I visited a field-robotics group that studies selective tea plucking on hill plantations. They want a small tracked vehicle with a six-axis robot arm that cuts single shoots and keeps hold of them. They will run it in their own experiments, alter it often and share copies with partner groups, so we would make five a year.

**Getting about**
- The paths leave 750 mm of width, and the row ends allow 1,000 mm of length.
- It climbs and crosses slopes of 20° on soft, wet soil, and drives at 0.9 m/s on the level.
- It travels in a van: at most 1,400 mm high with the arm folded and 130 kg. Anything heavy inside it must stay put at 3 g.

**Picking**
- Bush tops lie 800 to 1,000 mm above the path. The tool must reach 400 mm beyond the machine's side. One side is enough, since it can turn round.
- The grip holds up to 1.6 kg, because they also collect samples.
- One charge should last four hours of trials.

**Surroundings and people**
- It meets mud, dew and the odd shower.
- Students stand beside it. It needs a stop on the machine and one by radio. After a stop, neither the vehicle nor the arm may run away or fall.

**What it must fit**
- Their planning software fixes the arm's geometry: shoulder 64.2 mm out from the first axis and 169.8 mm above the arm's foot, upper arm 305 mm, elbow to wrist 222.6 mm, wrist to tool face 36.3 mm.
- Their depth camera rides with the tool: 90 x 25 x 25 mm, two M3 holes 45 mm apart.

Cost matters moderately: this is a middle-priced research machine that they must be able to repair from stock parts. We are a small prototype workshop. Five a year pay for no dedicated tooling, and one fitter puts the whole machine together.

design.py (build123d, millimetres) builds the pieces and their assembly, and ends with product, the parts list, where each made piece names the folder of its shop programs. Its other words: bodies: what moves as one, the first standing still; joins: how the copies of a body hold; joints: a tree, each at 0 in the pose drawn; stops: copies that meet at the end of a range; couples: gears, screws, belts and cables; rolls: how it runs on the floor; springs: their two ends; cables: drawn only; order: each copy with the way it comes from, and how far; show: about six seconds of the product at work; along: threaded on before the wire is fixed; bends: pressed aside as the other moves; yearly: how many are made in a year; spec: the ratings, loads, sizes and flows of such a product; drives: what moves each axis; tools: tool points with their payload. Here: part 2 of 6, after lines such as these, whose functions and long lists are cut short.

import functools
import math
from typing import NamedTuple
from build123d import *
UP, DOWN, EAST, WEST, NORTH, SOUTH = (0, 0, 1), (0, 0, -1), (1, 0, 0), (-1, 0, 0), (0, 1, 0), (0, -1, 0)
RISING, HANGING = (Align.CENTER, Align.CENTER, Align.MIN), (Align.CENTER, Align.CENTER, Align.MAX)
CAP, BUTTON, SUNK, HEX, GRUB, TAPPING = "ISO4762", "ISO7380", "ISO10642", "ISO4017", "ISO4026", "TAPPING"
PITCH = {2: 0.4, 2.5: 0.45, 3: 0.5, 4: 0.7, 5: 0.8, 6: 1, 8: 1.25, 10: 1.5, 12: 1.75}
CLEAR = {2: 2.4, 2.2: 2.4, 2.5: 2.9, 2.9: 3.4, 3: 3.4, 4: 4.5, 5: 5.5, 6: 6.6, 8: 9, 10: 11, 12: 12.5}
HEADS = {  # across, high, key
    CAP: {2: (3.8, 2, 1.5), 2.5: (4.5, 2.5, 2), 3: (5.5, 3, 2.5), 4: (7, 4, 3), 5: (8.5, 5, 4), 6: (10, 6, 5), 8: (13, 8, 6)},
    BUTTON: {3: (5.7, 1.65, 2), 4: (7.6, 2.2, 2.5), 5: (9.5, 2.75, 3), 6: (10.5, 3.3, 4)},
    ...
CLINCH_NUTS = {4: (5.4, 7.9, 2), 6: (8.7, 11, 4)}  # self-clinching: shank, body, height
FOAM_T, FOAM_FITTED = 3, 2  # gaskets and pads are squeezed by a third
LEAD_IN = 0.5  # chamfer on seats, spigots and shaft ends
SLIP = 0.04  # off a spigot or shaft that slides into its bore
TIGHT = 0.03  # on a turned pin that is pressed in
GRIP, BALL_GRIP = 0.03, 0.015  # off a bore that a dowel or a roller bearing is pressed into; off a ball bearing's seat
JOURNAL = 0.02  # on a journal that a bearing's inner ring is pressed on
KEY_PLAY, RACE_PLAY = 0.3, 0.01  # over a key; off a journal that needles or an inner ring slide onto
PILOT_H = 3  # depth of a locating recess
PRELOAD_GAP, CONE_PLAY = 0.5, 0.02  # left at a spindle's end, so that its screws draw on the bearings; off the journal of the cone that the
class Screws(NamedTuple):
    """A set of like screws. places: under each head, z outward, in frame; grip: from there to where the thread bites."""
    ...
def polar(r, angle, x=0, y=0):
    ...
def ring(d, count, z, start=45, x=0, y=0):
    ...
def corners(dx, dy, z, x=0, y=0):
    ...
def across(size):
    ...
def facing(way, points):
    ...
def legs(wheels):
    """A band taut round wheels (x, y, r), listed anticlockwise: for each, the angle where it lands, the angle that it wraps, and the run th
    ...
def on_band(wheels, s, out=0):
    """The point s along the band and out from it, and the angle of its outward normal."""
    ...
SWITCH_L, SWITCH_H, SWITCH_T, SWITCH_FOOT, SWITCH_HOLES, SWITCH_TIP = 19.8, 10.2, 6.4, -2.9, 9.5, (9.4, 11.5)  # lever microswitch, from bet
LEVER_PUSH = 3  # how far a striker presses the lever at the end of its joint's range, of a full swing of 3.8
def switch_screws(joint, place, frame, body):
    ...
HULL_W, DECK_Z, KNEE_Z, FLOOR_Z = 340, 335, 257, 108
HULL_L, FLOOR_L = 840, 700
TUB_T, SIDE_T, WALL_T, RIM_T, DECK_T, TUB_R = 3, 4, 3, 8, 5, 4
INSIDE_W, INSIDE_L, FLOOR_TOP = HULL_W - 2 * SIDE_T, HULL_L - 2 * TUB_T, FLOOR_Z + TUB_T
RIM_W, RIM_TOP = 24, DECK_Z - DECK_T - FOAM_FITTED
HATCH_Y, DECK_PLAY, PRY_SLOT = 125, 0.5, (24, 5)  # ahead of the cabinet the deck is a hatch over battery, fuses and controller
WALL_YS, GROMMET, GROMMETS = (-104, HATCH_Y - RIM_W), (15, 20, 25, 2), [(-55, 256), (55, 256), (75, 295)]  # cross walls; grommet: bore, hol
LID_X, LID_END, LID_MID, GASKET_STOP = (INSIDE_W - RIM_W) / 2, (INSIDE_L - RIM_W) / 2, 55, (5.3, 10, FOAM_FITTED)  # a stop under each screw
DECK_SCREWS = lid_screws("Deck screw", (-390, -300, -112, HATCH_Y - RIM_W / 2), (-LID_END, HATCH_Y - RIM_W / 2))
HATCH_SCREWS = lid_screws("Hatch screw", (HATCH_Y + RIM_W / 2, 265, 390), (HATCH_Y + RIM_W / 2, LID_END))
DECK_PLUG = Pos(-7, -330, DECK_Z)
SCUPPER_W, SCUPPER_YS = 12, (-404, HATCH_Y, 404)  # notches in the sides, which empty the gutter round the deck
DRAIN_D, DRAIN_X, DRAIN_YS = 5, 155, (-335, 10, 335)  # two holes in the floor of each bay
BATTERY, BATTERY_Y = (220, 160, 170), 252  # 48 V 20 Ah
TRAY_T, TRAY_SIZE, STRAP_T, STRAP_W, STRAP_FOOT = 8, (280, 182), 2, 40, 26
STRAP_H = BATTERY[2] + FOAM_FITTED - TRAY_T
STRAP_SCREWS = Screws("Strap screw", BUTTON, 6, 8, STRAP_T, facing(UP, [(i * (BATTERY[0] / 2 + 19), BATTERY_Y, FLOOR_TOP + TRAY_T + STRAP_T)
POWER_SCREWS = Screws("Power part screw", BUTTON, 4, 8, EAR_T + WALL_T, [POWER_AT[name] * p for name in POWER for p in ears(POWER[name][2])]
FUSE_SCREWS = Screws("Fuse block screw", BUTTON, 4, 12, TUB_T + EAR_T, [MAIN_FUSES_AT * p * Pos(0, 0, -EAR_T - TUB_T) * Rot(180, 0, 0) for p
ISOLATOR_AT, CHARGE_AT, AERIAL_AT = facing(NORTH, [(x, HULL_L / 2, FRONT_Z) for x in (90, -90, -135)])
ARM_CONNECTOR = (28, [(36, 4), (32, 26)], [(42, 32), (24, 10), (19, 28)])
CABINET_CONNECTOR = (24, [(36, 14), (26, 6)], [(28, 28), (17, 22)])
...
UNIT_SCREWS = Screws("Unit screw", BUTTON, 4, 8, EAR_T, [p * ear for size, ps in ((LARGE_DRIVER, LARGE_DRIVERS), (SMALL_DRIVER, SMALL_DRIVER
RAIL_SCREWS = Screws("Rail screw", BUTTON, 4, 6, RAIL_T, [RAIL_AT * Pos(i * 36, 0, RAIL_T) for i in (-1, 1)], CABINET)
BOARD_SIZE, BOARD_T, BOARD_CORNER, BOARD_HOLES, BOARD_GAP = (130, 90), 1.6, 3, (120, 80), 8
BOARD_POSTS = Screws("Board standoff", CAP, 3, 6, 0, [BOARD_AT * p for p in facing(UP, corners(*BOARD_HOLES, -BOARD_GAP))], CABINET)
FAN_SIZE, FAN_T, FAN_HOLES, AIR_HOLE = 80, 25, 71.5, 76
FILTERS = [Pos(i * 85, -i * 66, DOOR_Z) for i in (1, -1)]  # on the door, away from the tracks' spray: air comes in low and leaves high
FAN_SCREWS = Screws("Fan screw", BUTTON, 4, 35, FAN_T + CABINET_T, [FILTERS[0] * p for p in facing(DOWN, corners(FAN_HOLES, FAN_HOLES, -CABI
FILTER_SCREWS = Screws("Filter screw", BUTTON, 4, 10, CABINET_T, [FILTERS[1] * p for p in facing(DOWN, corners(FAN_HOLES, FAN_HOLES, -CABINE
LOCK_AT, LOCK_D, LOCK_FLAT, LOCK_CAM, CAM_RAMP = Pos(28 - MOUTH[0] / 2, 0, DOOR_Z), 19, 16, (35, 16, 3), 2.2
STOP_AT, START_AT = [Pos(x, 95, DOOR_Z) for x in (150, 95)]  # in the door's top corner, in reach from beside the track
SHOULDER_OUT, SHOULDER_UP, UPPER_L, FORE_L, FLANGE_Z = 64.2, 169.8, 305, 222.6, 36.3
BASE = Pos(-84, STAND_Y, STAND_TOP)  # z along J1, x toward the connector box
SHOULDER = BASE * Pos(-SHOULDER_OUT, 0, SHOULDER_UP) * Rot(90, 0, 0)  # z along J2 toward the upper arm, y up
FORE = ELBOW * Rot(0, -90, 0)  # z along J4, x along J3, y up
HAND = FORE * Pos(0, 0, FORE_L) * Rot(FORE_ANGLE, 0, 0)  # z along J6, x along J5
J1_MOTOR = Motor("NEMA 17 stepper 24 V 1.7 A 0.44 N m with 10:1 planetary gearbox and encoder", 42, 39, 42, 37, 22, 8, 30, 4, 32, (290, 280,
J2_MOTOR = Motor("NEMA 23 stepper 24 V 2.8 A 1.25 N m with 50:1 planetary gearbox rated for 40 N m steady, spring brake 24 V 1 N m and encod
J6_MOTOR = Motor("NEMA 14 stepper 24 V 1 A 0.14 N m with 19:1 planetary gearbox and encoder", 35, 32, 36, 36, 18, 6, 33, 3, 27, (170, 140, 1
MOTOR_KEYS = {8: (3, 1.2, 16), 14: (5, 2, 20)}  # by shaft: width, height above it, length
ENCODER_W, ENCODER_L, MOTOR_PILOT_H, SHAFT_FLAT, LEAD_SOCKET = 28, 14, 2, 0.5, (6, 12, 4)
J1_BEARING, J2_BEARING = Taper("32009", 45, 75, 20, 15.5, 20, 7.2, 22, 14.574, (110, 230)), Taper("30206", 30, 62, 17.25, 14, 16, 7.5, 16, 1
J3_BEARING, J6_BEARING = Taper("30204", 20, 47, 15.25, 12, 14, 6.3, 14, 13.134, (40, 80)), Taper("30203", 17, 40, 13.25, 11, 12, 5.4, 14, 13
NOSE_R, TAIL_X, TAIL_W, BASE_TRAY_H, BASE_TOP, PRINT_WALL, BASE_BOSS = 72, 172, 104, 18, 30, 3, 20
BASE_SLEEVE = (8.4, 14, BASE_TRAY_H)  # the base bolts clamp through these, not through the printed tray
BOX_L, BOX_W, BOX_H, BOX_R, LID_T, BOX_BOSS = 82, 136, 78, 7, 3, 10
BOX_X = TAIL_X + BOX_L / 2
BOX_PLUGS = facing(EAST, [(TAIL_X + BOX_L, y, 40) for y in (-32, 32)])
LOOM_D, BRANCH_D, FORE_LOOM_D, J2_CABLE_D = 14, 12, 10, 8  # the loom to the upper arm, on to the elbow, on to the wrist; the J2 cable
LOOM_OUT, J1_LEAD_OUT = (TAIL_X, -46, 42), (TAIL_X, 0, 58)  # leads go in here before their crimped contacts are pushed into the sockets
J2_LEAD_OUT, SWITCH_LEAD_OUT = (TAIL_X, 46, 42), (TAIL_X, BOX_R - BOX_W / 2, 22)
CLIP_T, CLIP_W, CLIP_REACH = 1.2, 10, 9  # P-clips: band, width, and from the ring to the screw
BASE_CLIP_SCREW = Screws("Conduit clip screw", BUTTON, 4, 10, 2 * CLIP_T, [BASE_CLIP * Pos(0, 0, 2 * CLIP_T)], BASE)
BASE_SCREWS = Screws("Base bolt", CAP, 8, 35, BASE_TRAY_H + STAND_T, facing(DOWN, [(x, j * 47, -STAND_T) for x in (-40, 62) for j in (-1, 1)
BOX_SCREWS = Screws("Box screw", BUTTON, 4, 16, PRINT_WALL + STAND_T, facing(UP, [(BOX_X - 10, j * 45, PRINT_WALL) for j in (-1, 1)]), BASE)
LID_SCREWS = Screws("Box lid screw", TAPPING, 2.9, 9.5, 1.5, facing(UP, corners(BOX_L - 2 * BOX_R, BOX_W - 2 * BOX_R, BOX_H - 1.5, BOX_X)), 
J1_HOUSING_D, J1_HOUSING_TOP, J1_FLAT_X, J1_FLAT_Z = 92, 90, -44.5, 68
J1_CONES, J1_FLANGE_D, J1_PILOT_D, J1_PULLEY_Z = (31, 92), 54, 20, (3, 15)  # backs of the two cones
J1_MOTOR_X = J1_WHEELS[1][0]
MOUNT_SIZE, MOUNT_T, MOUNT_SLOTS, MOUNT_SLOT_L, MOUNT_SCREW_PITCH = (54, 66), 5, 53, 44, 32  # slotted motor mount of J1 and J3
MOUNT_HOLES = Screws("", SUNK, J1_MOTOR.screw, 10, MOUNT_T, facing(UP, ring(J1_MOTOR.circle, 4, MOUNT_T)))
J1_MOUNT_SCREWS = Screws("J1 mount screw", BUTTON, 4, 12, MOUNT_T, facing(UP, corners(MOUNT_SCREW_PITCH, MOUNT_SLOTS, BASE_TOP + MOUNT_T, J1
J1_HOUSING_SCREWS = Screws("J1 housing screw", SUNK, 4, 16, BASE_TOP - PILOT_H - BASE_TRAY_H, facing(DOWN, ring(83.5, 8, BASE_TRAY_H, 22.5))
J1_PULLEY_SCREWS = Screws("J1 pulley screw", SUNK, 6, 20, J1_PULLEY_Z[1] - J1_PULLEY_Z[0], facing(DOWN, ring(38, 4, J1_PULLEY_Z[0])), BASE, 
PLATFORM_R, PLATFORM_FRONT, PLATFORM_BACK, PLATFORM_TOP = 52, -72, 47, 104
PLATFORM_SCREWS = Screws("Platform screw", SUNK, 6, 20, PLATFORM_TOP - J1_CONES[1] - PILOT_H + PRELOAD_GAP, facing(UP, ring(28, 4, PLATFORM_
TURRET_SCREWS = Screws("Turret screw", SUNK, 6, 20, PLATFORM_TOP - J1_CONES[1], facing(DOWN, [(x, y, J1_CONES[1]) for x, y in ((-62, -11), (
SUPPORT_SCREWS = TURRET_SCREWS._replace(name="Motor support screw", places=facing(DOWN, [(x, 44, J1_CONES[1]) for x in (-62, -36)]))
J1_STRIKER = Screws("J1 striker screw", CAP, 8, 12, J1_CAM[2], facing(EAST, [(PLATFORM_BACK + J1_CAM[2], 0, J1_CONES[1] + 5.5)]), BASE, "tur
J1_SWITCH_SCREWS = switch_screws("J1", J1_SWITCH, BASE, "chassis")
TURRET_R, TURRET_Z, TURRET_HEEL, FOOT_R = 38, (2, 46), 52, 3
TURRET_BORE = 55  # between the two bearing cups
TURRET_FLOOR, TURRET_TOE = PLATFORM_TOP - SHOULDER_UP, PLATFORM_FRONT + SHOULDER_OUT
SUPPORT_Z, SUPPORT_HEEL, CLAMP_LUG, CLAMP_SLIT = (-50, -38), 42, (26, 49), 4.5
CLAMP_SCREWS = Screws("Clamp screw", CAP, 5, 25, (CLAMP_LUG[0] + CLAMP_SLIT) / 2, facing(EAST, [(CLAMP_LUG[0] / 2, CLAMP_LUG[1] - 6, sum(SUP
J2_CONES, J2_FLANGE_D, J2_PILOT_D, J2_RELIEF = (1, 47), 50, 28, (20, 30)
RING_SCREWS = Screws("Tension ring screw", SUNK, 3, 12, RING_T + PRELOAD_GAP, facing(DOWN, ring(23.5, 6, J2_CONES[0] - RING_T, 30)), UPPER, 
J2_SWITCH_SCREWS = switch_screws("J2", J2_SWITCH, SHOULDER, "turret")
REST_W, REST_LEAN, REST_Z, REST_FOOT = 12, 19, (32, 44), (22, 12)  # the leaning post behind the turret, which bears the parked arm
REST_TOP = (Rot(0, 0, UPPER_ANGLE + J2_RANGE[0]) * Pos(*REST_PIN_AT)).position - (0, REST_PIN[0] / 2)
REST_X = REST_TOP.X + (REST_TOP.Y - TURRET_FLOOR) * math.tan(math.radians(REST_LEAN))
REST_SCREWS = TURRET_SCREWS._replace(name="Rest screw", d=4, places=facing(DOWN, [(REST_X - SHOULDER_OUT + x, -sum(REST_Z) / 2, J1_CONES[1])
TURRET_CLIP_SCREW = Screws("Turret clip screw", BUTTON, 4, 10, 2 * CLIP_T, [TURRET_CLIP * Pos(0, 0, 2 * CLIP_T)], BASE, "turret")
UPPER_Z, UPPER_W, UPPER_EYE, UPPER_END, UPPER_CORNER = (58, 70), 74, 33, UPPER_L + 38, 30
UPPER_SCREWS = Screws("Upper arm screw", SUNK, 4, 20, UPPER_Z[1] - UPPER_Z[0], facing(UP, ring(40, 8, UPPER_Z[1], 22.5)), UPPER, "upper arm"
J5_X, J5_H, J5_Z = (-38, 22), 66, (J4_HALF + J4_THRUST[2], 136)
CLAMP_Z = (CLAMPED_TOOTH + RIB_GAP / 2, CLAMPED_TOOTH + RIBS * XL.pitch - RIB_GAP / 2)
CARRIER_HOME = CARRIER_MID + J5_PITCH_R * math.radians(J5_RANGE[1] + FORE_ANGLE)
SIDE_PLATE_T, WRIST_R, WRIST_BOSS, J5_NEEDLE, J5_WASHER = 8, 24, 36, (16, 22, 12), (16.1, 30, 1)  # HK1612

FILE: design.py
J5_SWITCH = Location(Plane((J5_X[0], 0, CARRIER_HOME + CLAMP_Z[1] - LEVER_PUSH + SWITCH_TIP[1]), x_dir=SOUTH, z_dir=EAST))
J5_SWITCH_SCREWS = switch_screws("J5", J5_SWITCH, FORE, "forearm")

# Wrist and J6
J6_W, J6_CORNER, J6_PLATE_Z, LEG_X, LEG_R = 48, 5, (3, 9), (-25.5, -18.5), 16
J5_WHEEL_W, POST_END_D, POST_HEAD, DOWEL_Y = LEG_X[0] - J5_X[0] - J5_WASHER[2], 10, (30, 4), 8.5
J5_BELT_AT = Location(Plane((LEG_X[0] - J5_WHEEL_W / 2, 0, 0), x_dir=DOWN, z_dir=EAST))  # at the wrist centre
DOWELS = facing(WEST, [(LEG_X[0] + 6, j * DOWEL_Y, 0) for j in (-1, 1)])
DOWEL_SLOT = 0.4  # the wheel's second dowel hole is a slot, so much longer toward the first
POST_PLAY = 0.04  # between the thrust washers, which take the wrist's tilt off the needles
POST_L_IN = J5_NEEDLE[2] + 2 * J5_WASHER[2] + POST_PLAY
J5_SHIM = (POST_END_D, J5_NEEDLE[0], 0.3)  # between the post's shoulder and the wheel; picked in steps of 0.05, it sets that play
POST_JOURNAL = POST_L_IN - J5_SHIM[2]
POST_AT = facing(EAST, [(J5_X[0] + J5_WASHER[2] - POST_L_IN, 0, 0)])[0]
POST_SCREW = Screws("Bearing post screw", SUNK, 5, 35, POST_HEAD[1] + POST_L_IN + J5_WHEEL_W, [POST_AT * Pos(0, 0, -POST_HEAD[1]) * Rot(180, 0, 0)], HAND, "wrist")
J6_MOTOR_AT, J6_CONE, CAP_T = Pos(0, 0, J6_PLATE_Z[0]), 25, 3
J6_SEAT_Z = J6_CONE - J6_BEARING.width
J6_MOTOR_SCREWS = Screws("J6 motor screw", SUNK, 3, 10, J6_PLATE_Z[1] - J6_PLATE_Z[0], facing(UP, ring(J6_MOTOR.circle, 4, J6_PLATE_Z[1])), HAND, "wrist")
J6_CAP_SCREWS = Screws("J6 cap screw", SUNK, 3, 25, J6_CONE + CAP_T - J6_PLATE_Z[1], facing(UP, corners(37, 37, J6_CONE + CAP_T)), HAND, "wrist")
FLANGE_D, FLANGE_T, FLANGE_NECK = 40, 7.8, 22
J6_STRIKER = Screws("Flange screw", CAP, 4, 30, 0, facing(SOUTH, [(0, SHAFT_FLAT - J6_MOTOR.shaft / 2 - 30, FLANGE_Z - FLANGE_T / 2)]), HAND, "flange")
J6_WASHER = (3.2, 9, 0.8)  # the end screw keeps the flange on, and draws the taper bearing against the gearbox's own
J6_END_SCREW = Screws("J6 end screw", BUTTON, J6_MOTOR.end_tap[0], 8, J6_WASHER[2] + FLANGE_Z - J6_PLATE_Z[0] - J6_MOTOR.reach, facing(UP, [(0, 0, FLANGE_Z + J6_WASHER[2])]), HAND, "flange")
J6_PAD = (16, 4)  # switch pad on the housing
J6_SWITCH = Location(Plane((5, J6_W / 2 + J6_PAD[1], 17.5), x_dir=UP, z_dir=NORTH))
J6_SWITCH_SCREWS = switch_screws("J6", J6_SWITCH, HAND, "wrist")
WRIST_CLIP = Pos(21, 31, J6_PLATE_Z[0]) * Rot(180, 0, 0)  # on an ear of the support arm, on its open side
WRIST_CLIP_SCREW = Screws("Wrist clip screw", BUTTON, 4, 8, 2 * CLIP_T, [WRIST_CLIP * Pos(0, 0, 2 * CLIP_T)], HAND, "wrist")

# Plucking tool: sizes along z count from the wrist centre
TOOL_W, TOOL_Y, TOOL_T, TOOL_TIP = 58, (-32.5, 23), 5, FLANGE_Z + 128
TOOL_Z = FLANGE_Z + TOOL_T
TOOL_SCREWS = Screws("Tool screw", BUTTON, 4, 12, TOOL_T, facing(UP, ring(30, 4, TOOL_Z)), HAND, "flange")
CAMERA, CAMERA_Y, CAMERA_Z = (90, 25, 25), 38.5, TOOL_Z + 8  # set forward, so that it clears the forearm at the end of J5
BRACKET_T, BRACKET_LEG, BRACKET_X = 3, (10, 14), 20.5
BRACKET_Z = CAMERA_Z - BRACKET_T
BRACKET_SCREWS = Screws("Bracket screw", TAPPING, 2.9, 9.5, BRACKET_T, facing(UP, [(i * BRACKET_X, TOOL_Y[1] - BRACKET_LEG[1] / 2, CAMERA_Z) for i in (-1, 1)]), HAND, "flange")
CAMERA_SCREWS = Screws("Camera screw", BUTTON, 3, 6, BRACKET_T, facing(DOWN, [(i * 22.5, CAMERA_Y, BRACKET_Z) for i in (-1, 1)]), HAND, "flange")
GEAR_MODULE, GEAR_TEETH, BACKLASH = 2, 14, 0.4
FINGER_OPEN, FINGER_PRESS = 30, -2  # the servo is sent past the touch of blade and anvil, so that it presses
PIVOT_X, PIVOT_Z = GEAR_MODULE * GEAR_TEETH / 2, 94
SERVO_CASE, SERVO_EARS, SERVO_HOLES, SERVO_AXIS, SERVO_UP, SERVO_DOWN, SPLINE_D = (40.4, 20), (54.5, 2.5), (49.5, 10), 10.1, 10, 26.7, 5.9  # standard servo
SHELF_Y, SHELF_T, SHELF_END, TOOL_POST_D = -6.5, 5, 116, 13
SERVO_AT = Location(Plane((PIVOT_X, SHELF_Y, PIVOT_Z), x_dir=UP, z_dir=SOUTH))
SERVO_MID = SERVO_AXIS - SERVO_CASE[0] / 2
SERVO_SCREWS = Screws("Servo screw", TAPPING, 2.9, 9.5, SERVO_EARS[1], [SERVO_AT * p for p in facing(UP, corners(*SERVO_HOLES, SERVO_EARS[1], SERVO_MID))], HAND, "flange")
SHOULDER_SCREW, INSERT = (6, 30, 10, 3.5, 9), (6, 10)  # shoulder, its length, head, its height, length of the M5 thread; insert
FINGER_SHIM = (SHOULDER_SCREW[0], 12, 1)  # between the idle finger and the pivot plate
FINGER_Y, FINGER_T, FINGER_W, JAW_L, JAW_H, PAD = TOOL_Y[0] + FINGER_SHIM[2], 9.5, 10, 38, (40, 31), (26, 22, 3)
FINGER_L = TOOL_TIP - PIVOT_Z
PAD_Z, PAD_UP = TOOL_TIP - PAD[0] / 2 - 1, PAD[1] / 2 + 4  # the middle of the pads, where the tool holds its load
FINGERS = [HAND * Location(Plane((i * PIVOT_X, FINGER_Y, PIVOT_Z), x_dir=UP, z_dir=NORTH)) for i in (1, -1)]  # x along the finger, z up
HORN_D, HORN_T, HORN_CIRCLE, HORN_SINK = 20, 3, 14, 0.5
HORN_FACE = SHELF_Y - FINGER_Y - FINGER_T + HORN_SINK
HORN_SCREWS = Screws("Horn screw", BUTTON, 3, 12, FINGER_T - HORN_SINK, facing(DOWN, ring(HORN_CIRCLE, 4, 0)), FINGERS[0], "drive finger")
FINGER_HUB, FINGER_BUSH = (16, SHELF_Y - FINGER_Y - 0.2), (6, 10, 10)  # the idle finger runs on a bush at each end of a long hub, so that its jaw can't sag
# A plate under the gears holds the far end of the idle finger's pivot, and takes three quarters of the teeth's force off the insert
PIVOT_PLATE_T, PIVOT_PLATE_HOLE, PIVOT_EYE, RIB_PAD = 3, 3, 16, (8, 10)  # its screws' holes are close, so that it can't slip
PIVOT_PLATE_AT = Location(Plane((0, TOOL_Y[0], 0), x_dir=EAST, z_dir=SOUTH))  # its y runs along the tool
PIVOT_PLATE_SCREWS = Screws("Pivot plate screw", TAPPING, 2.9, 13, PIVOT_PLATE_T, [PIVOT_PLATE_AT * Pos(i * (TOOL_W - RIB_PAD[0]) / 2, z, PIVOT_PLATE_T) for i, z in ((-1, 46), (-1, 67), (1, 46))], HAND, "flange")
TOOL_CLIP = PIVOT_PLATE_AT * Pos(6, 54, PIVOT_PLATE_T) * Rot(0, 0, 90)
TOOL_CLIP_SCREW = Screws("Tool clip screw", BUTTON, 4, 6, 2 * CLIP_T, [TOOL_CLIP * Pos(0, 0, 2 * CLIP_T)], HAND, "flange")
BLADE, BLADE_BEVEL, BLADE_HOLES = (24, 13, 0.8), 25, (14, 8.5)
ANVIL_T, ANVIL_LIP = 3, 3  # its lip lies against the jaw, which takes the cut
BLADE_AT, ANVIL_AT = [finger * Pos(FINGER_L - BLADE[0] / 2, -i * PIVOT_X, 0) * Rot(0, 0, 90 - 90 * i) for finger, i in zip(FINGERS, (1, -1))]
CUTTER_HOLES = [(i * BLADE_HOLES[0] / 2, BLADE_HOLES[1]) for i in (-1, 1)]
BLADE_SCREWS, ANVIL_SCREWS = [Screws(f"{name} screw", TAPPING, 2.2, length, t, facing(DOWN, [(x, y, -t) for x, y in CUTTER_HOLES]), place, body)
                              for name, length, t, place, body in (("Blade", 6.5, BLADE[2], BLADE_AT, "drive finger"), ("Anvil", 9.5, ANVIL_T, ANVIL_AT, "idle finger"))]


# ================================================================ features that many pieces share


def bore(places, d, depth, start=0):
    """Plain holes, from start to depth below each place."""
    with Locations(*[p * Pos(0, 0, -start) for p in places]):
        Cylinder(d / 2, depth - start, align=HANGING, mode=Mode.SUBTRACT)


def countersink(places, d, over):
    with Locations(*places):
        Cone(d / 2, over / 2, (over - d) / 2, align=HANGING, mode=Mode.SUBTRACT)


def seat(way, point, d, depth):
    """A bore for a bearing, spigot or shaft, with its lead-in."""
    bore(facing(way, [point]), d, depth)
    countersink(facing(way, [point]), d, d + 2 * LEAD_IN)


def eased_hole(place, d, through):
    """A hole for a cable or a bush, chamfered at both ends."""
    bore([place], d, through)
    countersink([place, place * Pos(0, 0, -through) * Rot(180, 0, 0)], d, d + 2)


def clearance(screws, sink=0, shift=Location()):
    """Clearance holes through the grip; countersunk for sunk heads, counterbored sink deep."""
    places = [shift * p for p in screws.places]
    bore(places, CLEAR[screws.d], screws.grip + 0.5)
    if screws.kind == SUNK:
        countersink(places, CLEAR[screws.d], HEADS[SUNK][screws.d][0])
    if sink:
        bore(places, HEADS[screws.kind][screws.d][0] + 1, 0, -sink)


def thread_end(screws):
    return screws.length + math.ceil(3 * PITCH.get(screws.d, 0.6)) / 2


def tapped(screws, through=0, shift=Location()):
    """Tapped holes that end past the screws' tips, or run through that thickness; pilot holes for tapping screws."""
    d = round(0.8 * screws.d, 1) if screws.kind == TAPPING else screws.d
    bore([shift * p for p in screws.places], d, screws.grip + through if through else thread_end(screws), screws.grip)


def holes(points, d):
    """Round holes in the open sketch."""
    with Locations(*[tuple(p)[:2] for p in points]):
        Circle(d / 2, mode=Mode.SUBTRACT)


def spots(screws):
    return [p.position for p in screws.places]


def block(xs, ys, zs, mode=Mode.ADD):
    with Locations((min(xs), min(ys), min(zs))):
        Box(*(abs(b - a) for a, b in (xs, ys, zs)), align=Align.MIN, mode=mode)


def wrapped(wheels, out=0):
    """The outline round circles (x, y, r), listed anticlockwise."""
    rims = [[polar(r + out, math.degrees(lands + f * wrap), x, y) for f in (0, 0.5, 1)] for (x, y, r), (lands, wrap, _) in zip(wheels, legs(wheels))]
    with BuildSketch() as outline:
        with BuildLine():
            for rim, following in zip(rims, rims[1:] + rims[:1]):
                ThreePointArc(*rim)
                Line(rim[2], following[0])
        make_face()
    return outline.sketch


def turned(*points, lead=LEAD_IN):
    """The half section through points (diameter, z), its square outer corners chamfered."""
    p = [Vector(d / 2, z) for d, z in points]
    sense = math.copysign(1, sum(a.cross(b).Z for a, b in zip(p, p[1:] + p[:1])))
    outline = []
    for a, b, c in zip(p[-1:] + p, p, p[1:] + p[:1]):
        back, on = (a - b).normalized(), (c - b).normalized()
        outer = b.X > 0 and sense * on.cross(back).Z > 0.99 and min((a - b).length, (c - b).length) > 2.3 * lead > 0
        outline += [b + back * lead, b + on * lead] if outer else [b]
    with BuildSketch(Plane.XZ) as section:
        Polygon(*outline, align=None)
    return section.sketch


def folded(plane, points, t, r):
    """The section of a strip whose one face runs through points, t thick to their left, bent at inner radius r."""
    p = [Vector(*q) for q in points]
    left = [Vector(0, 0, 1).cross(b - a).normalized() for a, b in zip(p, p[1:])]
    other = [q + (m + n) * (t / (1 + m.dot(n))) for q, m, n in zip(p, left[:1] + left, left + left[-1:])]
    with BuildSketch(plane) as section:
        Polygon(*p, *other[::-1], align=None)
        for q, o, m, n in zip(p[1:], other[1:], left, left[1:]):
            for corner, radius in zip((q, o), (r + t, r) if m.cross(n).Z > 0 else (r, r + t)):
                fillet(section.vertices().sort_by_distance(corner)[0], radius)
    return section.sketch


def keyway(d, width, height, zs):
    block((0, d / 2 + height), across(width), zs, Mode.SUBTRACT)


def key_seat(d, key, z):
    with BuildSketch(Plane.YZ.offset(d / 2 - key[2])) as slot:
        with Locations((0, z)):
            SlotOverall(key[3], key[0], rotation=90)
    return slot.sketch


# ================================================================ hull

TUB_LINE = [(-HULL_L / 2, DECK_Z), (-HULL_L / 2, KNEE_Z), (-FLOOR_L / 2, FLOOR_Z), (FLOOR_L / 2, FLOOR_Z), (HULL_L / 2, KNEE_Z), (HULL_L / 2, DECK_Z)]


def make_hull_tub():
    with BuildPart() as tub:
        extrude(folded(Plane.YZ, TUB_LINE, TUB_T, TUB_R), amount=HULL_W / 2, both=True)
        for place, part in ((ISOLATOR_AT, ISOLATOR), (CHARGE_AT, CHARGE_SOCKET), (AERIAL_AT, AERIAL)):
            bore([place], part[0] + PANEL_PLAY, TUB_T)
        clearance(FUSE_SCREWS)
        bore([Pos(i * DRAIN_X, y, FLOOR_TOP) for i in (-1, 1) for y in DRAIN_YS], DRAIN_D, TUB_T)
    return tub.part


def make_hull_side():
    with BuildPart() as plate:
        with BuildSketch() as outline:
            Polygon(*TUB_LINE, align=None)
            fillet(outline.vertices().filter_by_position(Axis.Y, 0, KNEE_Z + 1), TUB_R + TUB_T)
            add(folded(Plane.XY, TUB_LINE, TUB_T, TUB_R), mode=Mode.SUBTRACT)
            holes([(SPROCKET_Y, SPROCKET_Z)], GEAR_OUTPUT_D + 2)
            holes(DRIVE_SPOTS, CLEAR[DRIVE_SCREWS.d])
            holes(PIVOTS + STOPS, CLEAR[STUB_THREAD])
            holes(SLIDER_SPOTS, CLEAR[SLIDER_SCREWS.d])
            with Locations(*[(y, DECK_Z) for y in SCUPPER_YS]):
                RectangleRounded(SCUPPER_W, 2 * (DECK_Z - RIM_TOP), 2, mode=Mode.SUBTRACT)
        extrude(amount=SIDE_T)
    return plate.part


def make_cross_wall():
    with BuildPart() as wall:
        with BuildSketch():
            with Locations((0, (FLOOR_TOP + RIM_TOP - RIM_T) / 2)):
                Rectangle(INSIDE_W, RIM_TOP - RIM_T - FLOOR_TOP)
            holes(GROMMETS, GROMMET[1])
            holes([(p.X, p.Z) for p in spots(POWER_SCREWS)], CLINCH_NUTS[POWER_SCREWS.d][0])
        extrude(amount=WALL_T)
    return wall.part


LID_SPOTS = spots(DECK_SCREWS) + spots(HATCH_SCREWS)
CLINCH_SPOTS = [*spots(STAND_SCREWS), *spots(FOOT_RAIL_SCREWS), *((CABINET * p).position for p in CABINET_SCREWS.places)]


def bay(end, inset, r):
    """The plan of the hull behind (-1) or ahead of (1) the hatch's seam."""
    with BuildSketch() as plan:
        with Locations((0, (HATCH_Y + end * INSIDE_L / 2) / 2)):
            RectangleRounded(INSIDE_W - 2 * inset, INSIDE_L / 2 - end * HATCH_Y - 2 * inset, r)
    return plan.sketch


def rim_outline(play, hole):
    with BuildSketch() as outline:
        RectangleRounded(INSIDE_W - 2 * play, INSIDE_L - 2 * play, 2)
        for end in (-1, 1):
            add(bay(end, RIM_W, 12), mode=Mode.SUBTRACT)
        holes(LID_SPOTS, hole)
    return outline.sketch


def make_hull_rim():
    with BuildPart() as rim:
        extrude(rim_outline(0, DECK_SCREWS.d), amount=RIM_T)
    return rim.part


def make_deck_gasket():
    with BuildPart() as gasket:
        extrude(rim_outline(1, GASKET_STOP[1]), amount=FOAM_T)
    return gasket.part


def make_deck():
    with BuildPart() as deck:
        with BuildSketch():
            add(bay(-1, DECK_PLAY, 2))
            holes(spots(DECK_SCREWS), CLEAR[DECK_SCREWS.d])
            holes(CLINCH_SPOTS, CLINCH_NUTS[STAND_SCREWS.d][0])
            holes([DECK_PLUG.position], DECK_CONNECTOR[0] + PANEL_PLAY)
        extrude(amount=DECK_T)
    return deck.part


def make_hatch():
    with BuildPart() as hatch:
        with BuildSketch():
            add(bay(1, DECK_PLAY, 2))
            holes(spots(HATCH_SCREWS), CLEAR[HATCH_SCREWS.d])
            with Locations((0, INSIDE_L / 2)):
                RectangleRounded(PRY_SLOT[0], 2 * PRY_SLOT[1], 2, mode=Mode.SUBTRACT)
        extrude(amount=DECK_T)
    return hatch.part


def make_battery_tray():
    with BuildPart() as tray:
        with BuildSketch():
            RectangleRounded(*TRAY_SIZE, 10)
            RectangleRounded(BATTERY[0] + 1, BATTERY[1] + 1, 4, mode=Mode.SUBTRACT)
            holes([(p.X, 0) for p in spots(STRAP_SCREWS)], STRAP_SCREWS.d)
        extrude(amount=TRAY_T)
    return tray.part


def make_battery_strap():
    x, top = BATTERY[0] / 2 + STRAP_T, STRAP_H
    with BuildPart() as strap:
        extrude(folded(Plane.XZ, [(-x - STRAP_FOOT, 0), (-x, 0), (-x, top), (x, top), (x, 0), (x + STRAP_FOOT, 0)], STRAP_T, STRAP_T), amount=STRAP_W / 2, both=True)
        bore([Pos(p.X, 0, STRAP_T) for p in spots(STRAP_SCREWS)], CLEAR[STRAP_SCREWS.d], STRAP_T)
    return strap.part


def make_battery_pad():
    with BuildPart() as pad:
        with BuildSketch():
            RectangleRounded(BATTERY[0] - 20, STRAP_W, 2)
        extrude(amount=FOAM_T)
    return pad.part


# ================================================================ running gear


def make_side_frame():
    with BuildPart() as frame:
        with BuildSketch() as outline:
            add(wrapped([(SPROCKET_Y, SPROCKET_Z, 58), *[(y + 10, PIVOTS[0][1], 24) for y in CORNER_YS], (IDLER_Y + 24, IDLER_Z, SLIDER_H / 2 + 2)]))
            for y in CORNER_YS:  # a leg for each fixed wheel
                add(wrapped([(y, WHEEL_Z, 20), (y + 10, SPROCKET_Z - 50, 46)]))
                fillet([v for v in outline.vertices() if abs(v.X - y) < 50 and FLOOR_Z < v.Y < SPROCKET_Z - 60], 15)
            with Locations(*[(y - 62, z + 42) for y, z in PIVOTS]):
                SlotOverall(100, 42, mode=Mode.SUBTRACT)
            with Locations(*[(y - 38, z + 104) for y, z in PIVOTS[:-1]]):
                SlotOverall(100, 46, mode=Mode.SUBTRACT)
            with Locations((IDLER_Y + sum(IDLER_TRAVEL) / 2, IDLER_Z)):
                SlotCenterToCenter(IDLER_TRAVEL[1] - IDLER_TRAVEL[0], IDLER_NUT_ROOM, mode=Mode.SUBTRACT)
            with Locations((LUG_Y - LUG_SIZE[2] / 2 - 1, IDLER_Z)):
                RectangleRounded(TENSION_SCREWS.grip + LUG_GAP + 6, 34, 4, align=(Align.MAX, Align.CENTER), mode=Mode.SUBTRACT)  # room for the spanner at the tension bolt
            holes([(SPROCKET_Y, SPROCKET_Z)], HOUSING_SPIGOT + 0.4)
            holes(DRIVE_SPOTS, CLEAR[DRIVE_SCREWS.d])
            holes(SLIDER_SPOTS, CLEAR[SLIDER_SCREWS.d])
            holes([*PIVOTS, *STOPS, *[(y, WHEEL_Z) for y in CORNER_YS]], CLEAR[STUB_THREAD])
            holes([(y + ANCHOR[0], z + ANCHOR[1]) for y, z in PIVOTS], POST_PIN)
        extrude(amount=FRAME_T)
    return frame.part


def make_swing_arm():
    with BuildPart() as arm:
        with BuildSketch() as outline:
            add(wrapped([(0, 0, ARM_W / 2), (-ARM_DROP, -ARM_DROP, ARM_W / 2)]))
            add(wrapped([(0, 0, ARM_BOSS / 2), (0, ARM_LEVER, 11)]))
            SlotCenterPoint((REBOUND[0] / 2, REBOUND[1]), REBOUND, REBOUND_W)
            fillet([v for v in outline.vertices() if abs(abs(v.Y - REBOUND[1]) - REBOUND_W / 2) < 0.01 and REBOUND[0] / 2 < v.X < 0], 3)
            holes([(0, 0)], BOSS_D + BOSS_PLAY)
            holes([(-ARM_DROP, -ARM_DROP)], CLEAR[STUB_THREAD])
            holes([(0, ARM_LEVER)], POST_PIN)
        extrude(amount=ARM_T)
    return arm.part


def make_pivot_boss(bush_d=BUSH_D):
    """Its collar lies on the arm's outer face at z = 0."""
    (low, high), (near, far) = ([x - ARM_X - ARM_T for x in xs] for xs in (BOSS_XS, BUSH_XS))
    seat_d = PIVOT_SEAL[1] - GRIP
    with BuildPart() as boss:
        revolve(turned((seat_d, low), (BOSS_D, low), (BOSS_D, 0), (BOSS_COLLAR, 0), (BOSS_COLLAR, high), (seat_d, high), (seat_d, far), (bush_d, far), (bush_d, near), (seat_d, near)), Axis.Z)
    return boss.part


def make_idler_slider():
    with BuildPart() as slider:
        with BuildSketch():
            RectangleRounded(SLIDER_L, SLIDER_H, 4)
            holes([(0, 0)], CLEAR[STUB_THREAD])
            with Locations(*[(y - sum(IDLER_TRAVEL) / 2, z) for y, z in SLIDER_BOLTS]):
                SlotCenterToCenter(IDLER_TRAVEL[1] - IDLER_TRAVEL[0], CLEAR[SLIDER_SCREWS.d], mode=Mode.SUBTRACT)
        extrude(amount=SLIDER_T)
    return slider.part


def make_tension_lug():
    with BuildPart() as lug:
        with BuildSketch():
            Rectangle(*LUG_SIZE[:2], align=(Align.MIN, Align.CENTER))
            holes([(TENSION_X - FRAME_OUT, 0)], TENSION_SCREWS.d)
        extrude(amount=LUG_SIZE[2] / 2, both=True)
    return lug.part

def stub(thread, reach, journal, d, neck=3):
    """An axle that is bolted to a plate at z = 0 and carries a journal, with a circlip groove, from reach onward."""
    groove, width, _ = CIRCLIPS[WHEEL_BEARING[0]]
    clip, relief, over_corners = reach + journal + 0.1, STUB_THREAD - 2.6, STUB_FLATS / math.cos(math.radians(30))
    with BuildPart() as axle:
        revolve(turned((0, -thread), (relief, -thread), (STUB_THREAD, 1.3 - thread), (STUB_THREAD, -4), (relief, -4), (relief, 0), (over_corners, 0), (over_corners, reach - neck), (STUB_NECK, reach - neck), (STUB_NECK, reach),
                       (d, reach), (d, clip), (groove, clip), (groove, clip + width + 0.1), (d, clip + width + 0.1), (d, clip + STUB_END), (0, clip + STUB_END)), Axis.Z)
        with BuildSketch():
            Circle(STUB_FLATS)
            RegularPolygon(STUB_FLATS / 2, 6, major_radius=False, mode=Mode.SUBTRACT)
        extrude(amount=reach, mode=Mode.SUBTRACT)
    return axle.part


def make_wheel_axle():
    return stub(ARM_T + STUB_NUT, WHEEL_IN - ARM_X - ARM_T, WHEEL_W, WHEEL_BEARING[0] - RACE_PLAY)


def make_corner_axle():
    return stub(FRAME_T + STUB_NUT, WHEEL_IN - FRAME_OUT, WHEEL_W, WHEEL_BEARING[0] - RACE_PLAY)


def make_idler_axle():
    return stub(SLIDER_T + 7.5, WHEEL_IN - FRAME_OUT - SLIDER_T, WHEEL_W, WHEEL_BEARING[0] - RACE_PLAY)


def make_pivot_stud():
    return stub(FRAME_T + SIDE_T + STUB_NUT, BUSH_XS[0] - BUSH_T - FRAME_OUT, BUSH_XS[1] - BUSH_XS[0] + 2 * BUSH_T + PIVOT_SHIM[2], PIVOT_D, PIVOT_SEAL[2] + 1)


def make_spring_post():
    pin, (low, high) = POST_PIN + TIGHT, (SPRING_X - FRAME_OUT + z for z in across(POST_GROOVE[1]))
    with BuildPart() as post:
        revolve(turned((0, -POST_PIN_L), (pin, -POST_PIN_L), (pin, 0), (POST_D, 0), (POST_D, low), (POST_GROOVE[0], low), (POST_GROOVE[0], high), (POST_D, high), (POST_D, POST_L), (0, POST_L)), Axis.Z)
    return post.part


def make_spring():
    with BuildPart() as spring:
        Cylinder(SPRING_D / 2, SPRING_L, align=RISING)
        Cylinder(SPRING_D / 2 - SPRING_WIRE, SPRING_L, align=RISING, mode=Mode.SUBTRACT)
        with BuildSketch(Plane.XZ):
            with Locations((0, 0), (0, SPRING_L)):
                SlotCenterToCenter(2 * HOOK_OUT, POST_D, rotation=90)
        extrude(amount=SPRING_D / 2, both=True, mode=Mode.SUBTRACT)
    return spring.part


def twin_wheel(d, lightening):
    """Two discs on one hub, which run either side of the track's lugs; a bearing seat in each face."""
    count, hole, r = lightening
    seat_d, deep, disc = WHEEL_BEARING[2] - BALL_GRIP, WHEEL_BEARING[3], (WHEEL_W - WHEEL_GAP) / 2
    with BuildPart() as wheel:
        revolve(turned((seat_d, 0), (d, 0), (d, disc), (WHEEL_HUB, disc), (WHEEL_HUB, WHEEL_W - disc), (d, WHEEL_W - disc), (d, WHEEL_W), (seat_d, WHEEL_W),
                       (seat_d, WHEEL_W - deep), (WHEEL_BORE, WHEEL_W - deep), (WHEEL_BORE, deep), (seat_d, deep)), Axis.Z)
        bore(facing(UP, ring(2 * r, count, WHEEL_W, 0)), hole, WHEEL_W)
    return wheel.part


def make_road_wheel():
    return twin_wheel(WHEEL_D, WHEEL_HOLES)


def make_idler():
    return twin_wheel(IDLER_D, IDLER_HOLES)


def make_drive_housing():
    seat_d, width = DRIVE_BEARING[2] - BALL_GRIP, DRIVE_BEARING[3]
    near, far = DRIVE_BEARING_XS[0] + width - FRAME_OUT, DRIVE_BEARING_XS[1] - FRAME_OUT
    low, high = 2 - FRAME_T, HOUSING_OUT - FRAME_OUT
    with BuildPart() as housing:
        revolve(turned((seat_d, low), (HOUSING_SPIGOT, low), (HOUSING_SPIGOT, 0), (HOUSING_FLANGE, 0), (HOUSING_FLANGE, HOUSING_FLANGE_T), (HOUSING_D, HOUSING_FLANGE_T), (HOUSING_D, high),
                       (seat_d, high), (seat_d, far), (seat_d - 6, far), (seat_d - 6, near), (seat_d, near)), Axis.Z)
        bore(facing(UP, ring(HOUSING_CIRCLE, 4, HOUSING_FLANGE_T)), CLEAR[DRIVE_SCREWS.d], HOUSING_FLANGE_T)
    return housing.part


DRIVE_KEY_XS, DRIVE_END = (DRIVE_IN + 32, TRACK_X), TRACK_X + SPROCKET_W - 1


def make_drive_shaft():
    """z counts from the middle of the hull."""
    groove, width, _ = CIRCLIPS[DRIVE_D]
    clip, collar, slim, m = DRIVE_BEARING_XS[0], (DRIVE_BEARING_XS[1] + DRIVE_BEARING[3], TRACK_X - SPROCKET_W), DRIVE_D - SLIP, SPROCKET_SCREWS.d
    with BuildPart() as shaft:
        revolve(turned((0, DRIVE_IN), (slim, DRIVE_IN), (slim, clip - width - 0.1), (groove, clip - width - 0.1), (groove, clip), (DRIVE_D + JOURNAL / 2, clip), (DRIVE_D + JOURNAL / 2, collar[0]), (DRIVE_COLLAR, collar[0]),
                       (DRIVE_COLLAR, collar[1]), (slim, collar[1]), (slim, DRIVE_END), (0, DRIVE_END)), Axis.Z)
        bore([Pos(0, 0, DRIVE_END)], m, thread_end(SPROCKET_SCREWS) - SPROCKET_SCREWS.grip)
        for z in DRIVE_KEY_XS:
            extrude(key_seat(DRIVE_D, DRIVE_KEY, z), amount=DRIVE_D / 2, mode=Mode.SUBTRACT)
    return shaft.part


def make_sprocket_half():
    """Two halves meet at z = 0; their pegs drive the track's lugs."""
    rim = SPROCKET_R - CORD
    with BuildPart() as half:
        with BuildSketch(Plane.XY.offset(PEG_H)):
            Circle(rim)
        extrude(amount=SPROCKET_W - PEG_H)
        with BuildSketch(Plane.XY.offset(PEG_H + SPROCKET_WEB)):
            Circle(rim - SPROCKET_RIM)
            Circle(SPROCKET_HUB / 2, mode=Mode.SUBTRACT)
        extrude(amount=SPROCKET_W, mode=Mode.SUBTRACT)
        with BuildSketch():
            Circle(SPROCKET_HUB / 2)
            with PolarLocations(PEG_R, SPROCKET_TEETH):
                Circle(PEG_D / 2)
            Circle(rim, mode=Mode.INTERSECT)
        extrude(amount=PEG_H)
        bore(facing(UP, ring(2 * SPROCKET_HOLE_R, SPROCKET_HOLES, SPROCKET_W, 0)), SPROCKET_HOLE_D, SPROCKET_W)
        bore([Pos(0, 0, SPROCKET_W)], DRIVE_D, SPROCKET_W)
        for way, z in ((UP, SPROCKET_W), (DOWN, 0)):
            countersink(facing(way, [(0, 0, z)]), DRIVE_D, DRIVE_D + 2 * LEAD_IN)
        keyway(DRIVE_D, DRIVE_KEY[0], DRIVE_KEY[1] - DRIVE_KEY[2] + KEY_PLAY, (0, SPROCKET_W))
    return half.part


def make_track():
    """Drawn in side view; each link has a cross bar with a middle pad, two slanted knobs, and a lug inside."""
    wheels, sunk = track_wheels(IDLER_Y), CORD - 3
    first = (math.radians(BAR_ANGLE) - legs(wheels)[0][0]) % math.tau * SPROCKET_R
    links = [[Pos(x, y) * Rot(0, 0, a) for x, y, a in (on_band(wheels, first + (k + f) * TRACK_PITCH) for k in range(TRACK_LINKS))] for f in (0, 0.5)]
    with BuildPart() as bar:
        with BuildSketch(Plane.XZ):
            Polygon(*[(x, j * w) for j, order in ((1, 1), (-1, -1)) for x, w in ((sunk, TRACK_W / 2 - 1), (CORD + TREAD_H - 1.5, TRACK_W / 2 - BAR_TAPER))[::order]], align=None)
        extrude(amount=BAR_W / 2, both=True)
        block((sunk, CORD + TREAD_H), across(PAD_SIZE[1]), across(PAD_SIZE[0]))
        with BuildSketch():
            Polygon((-sunk, -LUG_ROOT / 2), (-sunk, LUG_ROOT / 2), (-CORD - LUG_H, LUG_TIP / 2), (-CORD - LUG_H, -LUG_TIP / 2), align=None)
        extrude(amount=LUG_W / 2, both=True)
    with BuildPart() as knobs:
        with BuildSketch(Plane.YZ.offset(sunk)):
            for j in (-1, 1):
                with Locations((0, j * KNOB_X)):
                    RectangleRounded(*KNOB_SIZE, 3, rotation=-j * KNOB_ANGLE)
        extrude(amount=CORD - sunk + TREAD_H - 3)
    with BuildPart() as track:
        with BuildSketch():
            add(wrapped(wheels, CORD))
            add(wrapped(wheels, -CORD), mode=Mode.SUBTRACT)
        extrude(amount=TRACK_W / 2, both=True)
        for tread, places in zip((bar, knobs), links):
            with Locations(*places):
                add(tread.part)
    return track.part


# ================================================================ stand and cabinet


def make_stand_half():
    """One leg with its foot and half of the top; the two halves are butt-welded under the arm."""
    x, top = STAND_W / 2, STAND_TOP - STAND_FLOOR
    bolts = [(BASE * p).position for p in BASE_SCREWS.places], [(BASE * p).position for p in BOX_SCREWS.places]
    with BuildPart() as half:
        extrude(folded(Plane.XZ, [(x - STAND_FOOT, 0), (x, 0), (x, top), (0, top)], STAND_T, STAND_R), amount=STAND_D / 2, both=True)
        bore([Pos(p.X, p.Y - STAND_Y, STAND_T) for p in spots(STAND_SCREWS) if p.X > 0], CLEAR[STAND_SCREWS.d], STAND_T)
        for points, screws in zip(bolts, (BASE_SCREWS, BOX_SCREWS)):
            bore([Pos(abs(p.X), p.Y - STAND_Y, top) for p in points], CLEAR[screws.d], STAND_T)
    return half.part


def make_foot_rail():
    with BuildPart() as rail:
        with BuildSketch():
            with Locations((0, sum(FOOT_RAIL_YS) / 2)):
                RectangleRounded(FOOT_RAIL_W, FOOT_RAIL_YS[1] - FOOT_RAIL_YS[0], 3)
            holes([(0, p.Y) for p in spots(STAND_SCREWS) + spots(FOOT_RAIL_SCREWS) if p.X > 0], CLEAR[STAND_SCREWS.d])
        extrude(amount=FOOT_RAIL_T)
    return rail.part


def pan(depth):
    """A cabinet-sized tray with four walls folded up; the corners are closed by welding."""
    bend = CABINET_T + CABINET_R
    with BuildPart() as tray:
        for plane, span, width in ((Plane.XZ, CABINET_W, CABINET_H), (Plane.YZ, CABINET_H, CABINET_W)):
            extrude(folded(plane, [(-span / 2, depth), (-span / 2, 0), (span / 2, 0), (span / 2, depth)], CABINET_T, CABINET_R), amount=width / 2 - bend, both=True)
            with BuildSketch(plane):
                with Locations(*[(i * (span - CABINET_T) / 2, bend) for i in (-1, 1)]):
                    Rectangle(CABINET_T, depth - bend, align=(Align.CENTER, Align.MIN))
            extrude(amount=width / 2 - CABINET_T - 0.15, both=True)
    return tray.part


def make_cabinet_body():
    with BuildPart() as body:
        add(pan(CABINET_D))
        with BuildSketch():
            RectangleRounded(*(size - 2 * BACK_LAP for size in BACK_PANEL), BACK_CORNER - BACK_LAP)
        extrude(amount=CABINET_T, mode=Mode.SUBTRACT)
        clearance(CABINET_SCREWS)
        bore(CABINET_PLUGS, CABINET_CONNECTOR[0] + PANEL_PLAY, CABINET_T)
        bore([CABINET_GLAND], GLAND[0] + PANEL_PLAY, CABINET_T)
    return body.part


def make_cabinet_back():
    with BuildPart() as back:
        with BuildSketch():
            RectangleRounded(*BACK_PANEL, BACK_CORNER)
            holes(spots(BACK_SCREWS), CLEAR[BACK_SCREWS.d])
            holes([p.position for p in BLANKS], BLANK_HOLE)
        extrude(amount=CABINET_T)
    return back.part


def make_floor_stiffener():
    with BuildPart() as bar:
        with BuildSketch():
            RectangleRounded(*STIFFENER[:2], 2)
            holes([(0, j * STIFFENER_HOLES / 2) for j in (-1, 1)], CLEAR[CABINET_SCREWS.d])
        extrude(amount=STIFFENER[2])
    return bar.part


def round_mouth(out):
    """The cabinet's opening, grown by out."""
    with BuildSketch() as outline:
        RectangleRounded(*(size + 2 * out for size in MOUTH), 6)
    return outline.sketch


def make_cabinet_frame():
    with BuildPart() as frame:
        with BuildSketch():
            Rectangle(CABINET_W - 2 * CABINET_T, CABINET_H - 2 * CABINET_T)
            add(round_mouth(0), mode=Mode.SUBTRACT)
        extrude(amount=MOUTH_T)
    return frame.part


def make_collar_half():
    """Two halves meet at the middle of the cabinet's sides."""
    x, y = (size / 2 + COLLAR_IN for size in MOUTH)
    with BuildPart() as half:
        extrude(folded(Plane.XY, [(-x, 0), (-x, y), (x, y), (x, 0)], CABINET_T, CABINET_R), amount=LIP_Z - CABINET_D, dir=UP)
    return half.part


def make_sealing_lip():
    with BuildPart() as lip:
        with BuildSketch():
            add(round_mouth(LIP_W))
            add(round_mouth(0), mode=Mode.SUBTRACT)
        extrude(amount=LIP_T)
    return lip.part


def make_door_gasket():
    with BuildPart() as gasket:
        with BuildSketch():
            add(round_mouth(LIP_W + DOOR_FOAM_OVER))
            add(round_mouth(-DOOR_FOAM_OVER), mode=Mode.SUBTRACT)
        extrude(amount=DOOR_FOAM_T)
    return gasket.part


def make_cabinet_door():
    """Its outer face lies on z = 0."""
    with BuildPart() as door:
        add(pan(DOOR_D))
        with BuildSketch():
            with Locations((LOCK_AT.position.X, 0)):
                Circle((LOCK_D + 0.3) / 2)
                Rectangle(2 * LOCK_D, LOCK_FLAT + 0.3, mode=Mode.INTERSECT)
            for places, d in (((STOP_AT, START_AT), STOP_BUTTON[0] + 0.3), (FILTERS, AIR_HOLE), (FAN_SCREWS.places + FILTER_SCREWS.places, CLEAR[FAN_SCREWS.d])):
                with Locations(*[(p.position.X, -p.position.Y) for p in places]):
                    Circle(d / 2)
        extrude(amount=CABINET_T, mode=Mode.SUBTRACT)
    return door.part


def make_mounting_plate():
    with BuildPart() as plate:
        with BuildSketch():
            RectangleRounded(*PLATE_SIZE, 5)
            holes(spots(PLATE_SCREWS), CLEAR[PLATE_SCREWS.d])
            for screws in (UNIT_SCREWS, RAIL_SCREWS, BOARD_POSTS):
                holes(spots(screws), screws.d)
        extrude(amount=PLATE_T)
    return plate.part


def make_controller_board():
    with BuildPart() as board:
        with BuildSketch():
            RectangleRounded(*BOARD_SIZE, BOARD_CORNER)
            holes(corners(*BOARD_HOLES, 0), 3.2)
        extrude(amount=BOARD_T)
    return board.part


# ================================================================ arm base and J1: z counts from the stand


def base_outline(inset=0):
    corner = 4
    return wrapped([(0, 0, NOSE_R), (TAIL_X - corner, corner - TAIL_W / 2, corner), (TAIL_X - corner, TAIL_W / 2 - corner, corner)], -inset)


def make_base_tray():
    with BuildPart() as tray:
        with BuildSketch():
            add(base_outline())
            add(base_outline(PRINT_WALL), mode=Mode.SUBTRACT)
            for p in spots(BASE_SCREWS):
                reach = Vector(p.X, p.Y).normalized() * 8 if p.X < 0 else Vector(0, math.copysign(10, p.Y))
                add(wrapped([(p.X, p.Y, BASE_BOSS / 2), (p.X + reach.X, p.Y + reach.Y, BASE_BOSS / 2)]))
            add(base_outline(), mode=Mode.INTERSECT)
            holes(spots(BASE_SCREWS), BASE_SLEEVE[1] + 0.4)
        extrude(amount=BASE_TRAY_H)
    return tray.part


def make_base_plate():
    with BuildPart() as plate:
        with BuildSketch(Plane.XY.offset(BASE_TRAY_H)):
            add(base_outline())
            holes([(0, 0)], J1_FLANGE_D + 6)
            holes([(J1_MOTOR_X, 0)], 40)
        extrude(amount=BASE_TOP - BASE_TRAY_H)
        seat(UP, (0, 0, BASE_TOP), J1_HOUSING_D, PILOT_H)
        clearance(J1_HOUSING_SCREWS)
        for screws in (BASE_SCREWS, J1_MOUNT_SCREWS, BASE_CLIP_SCREW):
            tapped(screws, BASE_TOP - BASE_TRAY_H)
    return plate.part


def make_base_box():
    with BuildPart() as box:
        with BuildSketch():
            with Locations((BOX_X, 0)):
                RectangleRounded(BOX_L, BOX_W, BOX_R)
        extrude(amount=BOX_H - LID_T)
        with BuildSketch(Plane.XY.offset(PRINT_WALL)):
            with Locations((BOX_X, 0)):
                Rectangle(BOX_L - 2 * PRINT_WALL, BOX_W - 2 * PRINT_WALL)
            with Locations(*[(p.X, p.Y) for p in spots(LID_SCREWS)]):
                RectangleRounded(BOX_BOSS, BOX_BOSS, 3, mode=Mode.SUBTRACT)
        extrude(amount=BOX_H, mode=Mode.SUBTRACT)
        bore(BOX_PLUGS, ARM_CONNECTOR[0] + PANEL_PLAY, PRINT_WALL)
        bore(facing(WEST, [LOOM_OUT]), LOOM_D + 1, PRINT_WALL)
        bore(facing(WEST, [J1_LEAD_OUT, J2_LEAD_OUT]), J2_CABLE_D + 1, PRINT_WALL)
        bore(facing(WEST, [SWITCH_LEAD_OUT]), 5, BOX_R + BOX_BOSS / 2)
        clearance(BOX_SCREWS)
        tapped(LID_SCREWS)
    return box.part


def make_box_lid():
    with BuildPart() as lid:
        with BuildSketch(Plane.XY.offset(BOX_H - LID_T)):
            with Locations((BOX_X, 0)):
                RectangleRounded(BOX_L, BOX_W, BOX_R)
        extrude(amount=LID_T)
        fillet(lid.edges().group_by(Axis.Z)[-1], 2)
        clearance(LID_SCREWS, 2)
    return lid.part


def make_motor_mount():
    with BuildPart() as mount:
        with BuildSketch():
            RectangleRounded(*MOUNT_SIZE, 3)
            with GridLocations(0, MOUNT_SLOTS, 1, 2):
                SlotOverall(MOUNT_SLOT_L, CLEAR[J1_MOUNT_SCREWS.d], mode=Mode.SUBTRACT)
        extrude(amount=MOUNT_T)
        seat(DOWN, (0, 0, 0), J1_MOTOR.pilot, MOUNT_T)
        clearance(MOUNT_HOLES)
    return mount.part


def make_j1_housing():
    d, seat_d, low = J1_HOUSING_D - SLIP, J1_BEARING.outer - GRIP, BASE_TOP - PILOT_H
    cups = J1_CONES[0] + J1_BEARING.width, J1_CONES[1] - J1_BEARING.width
    with BuildPart() as housing:
        revolve(turned((seat_d, low), (d, low), (d, J1_HOUSING_TOP), (seat_d, J1_HOUSING_TOP), (seat_d, cups[1]), (seat_d - 8, cups[1]), (seat_d - 8, cups[0]), (seat_d, cups[0])), Axis.Z)
        block((-d, J1_FLAT_X), across(d), (J1_FLAT_Z, J1_HOUSING_TOP), Mode.SUBTRACT)  # flat for the switch
        tapped(J1_HOUSING_SCREWS)
        tapped(J1_SWITCH_SCREWS)
    return housing.part


def make_j1_spindle():
    low, top, pilot = J1_PULLEY_Z[1], J1_CONES[1] + PILOT_H - PRELOAD_GAP, J1_PILOT_D - SLIP
    tight, sliding, step = J1_BEARING.bore + JOURNAL, J1_BEARING.bore - CONE_PLAY, J1_CONES[0] + J1_BEARING.cone
    with BuildPart() as spindle:
        revolve(turned((0, low - 4), (pilot, low - 4), (pilot, low), (J1_FLANGE_D, low), (J1_FLANGE_D, J1_CONES[0]), (tight, J1_CONES[0]), (tight, step), (sliding, step), (sliding, top), (0, top)), Axis.Z)
        tapped(J1_PULLEY_SCREWS)
        tapped(PLATFORM_SCREWS)
    return spindle.part


def make_platform():
    with BuildPart() as platform:
        with BuildSketch(Plane.XY.offset(J1_CONES[1])):
            add(wrapped([(0, 0, PLATFORM_R), (PLATFORM_FRONT + FOOT_R, PLATFORM_R - FOOT_R, FOOT_R), (PLATFORM_FRONT + FOOT_R, FOOT_R - PLATFORM_R, FOOT_R)]))
            with Locations((PLATFORM_BACK, 0)):
                Rectangle(PLATFORM_R, 2 * PLATFORM_R, align=(Align.MIN, Align.CENTER), mode=Mode.SUBTRACT)
        extrude(amount=PLATFORM_TOP - J1_CONES[1])
        seat(DOWN, (0, 0, J1_CONES[1]), J1_BEARING.bore + SLIP, PILOT_H)
        for screws in (PLATFORM_SCREWS, TURRET_SCREWS, SUPPORT_SCREWS, REST_SCREWS):
            clearance(screws)
        tapped(TURRET_CLIP_SCREW, PLATFORM_TOP - J1_CONES[1])
        tapped(J1_STRIKER)
    return platform.part


# ================================================================ shoulder: z along J2

FROM_BASE = SHOULDER.inverse() * BASE


def upright(r, heel):
    """The outline of a bearing post that leans forward from the platform."""
    return wrapped([(0, 0, r), (TURRET_TOE + FOOT_R, TURRET_FLOOR + FOOT_R, FOOT_R), (heel - FOOT_R, TURRET_FLOOR + FOOT_R, FOOT_R)])


def make_turret():
    with BuildPart() as turret:
        with BuildSketch(Plane.XY.offset(TURRET_Z[0])):
            add(upright(TURRET_R, TURRET_HEEL))
            holes([(0, 0)], TURRET_BORE)
        extrude(amount=TURRET_Z[1] - TURRET_Z[0])
        seat(UP, (0, 0, TURRET_Z[1]), J2_BEARING.outer - GRIP, TURRET_Z[1] - J2_CONES[1] + J2_BEARING.width)
        seat(DOWN, (0, 0, TURRET_Z[0]), J2_BEARING.outer - GRIP, J2_CONES[0] + J2_BEARING.width - TURRET_Z[0])
        tapped(TURRET_SCREWS, shift=FROM_BASE)
        tapped(J2_SWITCH_SCREWS)
    return turret.part


def make_motor_support():
    with BuildPart() as support:
        with BuildSketch(Plane.XY.offset(SUPPORT_Z[0])) as outline:
            add(upright(TURRET_R, SUPPORT_HEEL))
            Rectangle(*CLAMP_LUG, align=(Align.CENTER, Align.MIN))
            fillet([v for v in outline.vertices() if abs(abs(v.X) - CLAMP_LUG[0] / 2) < 0.01 and 0 < v.Y < CLAMP_LUG[1] - 1], 3)
            holes([(0, 0)], J2_MOTOR.gear_d)
            Rectangle(CLAMP_SLIT, CLAMP_LUG[1], align=(Align.CENTER, Align.MIN), mode=Mode.SUBTRACT)
        extrude(amount=SUPPORT_Z[1] - SUPPORT_Z[0])
        clearance(CLAMP_SCREWS._replace(grip=CLAMP_LUG[0] / 2))
        tapped(CLAMP_SCREWS, CLAMP_LUG[0] - CLAMP_SCREWS.grip)
        tapped(SUPPORT_SCREWS, shift=FROM_BASE)
    return support.part


def make_arm_rest():
    half = REST_W / 2 / math.cos(math.radians(REST_LEAN))
    with BuildPart() as rest:
        with BuildSketch(Plane.XY.offset(REST_Z[0])) as outline:
            Polygon((REST_X - half, TURRET_FLOOR), (REST_X + half, TURRET_FLOOR), (REST_TOP.X + half, REST_TOP.Y), (REST_TOP.X - half, REST_TOP.Y), align=None)
            with Locations((REST_X, TURRET_FLOOR)):
                Rectangle(*REST_FOOT, align=(Align.CENTER, Align.MIN))
            fillet(outline.vertices().group_by(Axis.Y)[1].sort_by(Axis.X)[2], FOOT_R + 1)
        extrude(amount=REST_Z[1] - REST_Z[0])
        tapped(REST_SCREWS, shift=FROM_BASE)
    return rest.part


def make_j2_spindle():
    low, face, pilot = J2_CONES[0] + PRELOAD_GAP, UPPER_Z[0], J2_PILOT_D - SLIP
    tight, sliding, step = J2_BEARING.bore + JOURNAL, J2_BEARING.bore - CONE_PLAY, J2_CONES[1] - J2_BEARING.cone
    width, height, _ = MOTOR_KEYS[J2_MOTOR.shaft]
    with BuildPart() as spindle:
        revolve(turned((J2_MOTOR.shaft, low), (sliding, low), (sliding, step), (tight, step), (tight, J2_CONES[1]), (J2_FLANGE_D, J2_CONES[1]), (J2_FLANGE_D, face), (pilot, face), (pilot, face + PILOT_H - 0.5),
                       (J2_RELIEF[0], face + PILOT_H - 0.5), J2_RELIEF, (J2_MOTOR.shaft, J2_RELIEF[1])), Axis.Z)
        keyway(J2_MOTOR.shaft, width, height + KEY_PLAY, (low, J2_RELIEF[1]))
        tapped(UPPER_SCREWS, face - J2_CONES[1])
        tapped(RING_SCREWS)
    return spindle.part
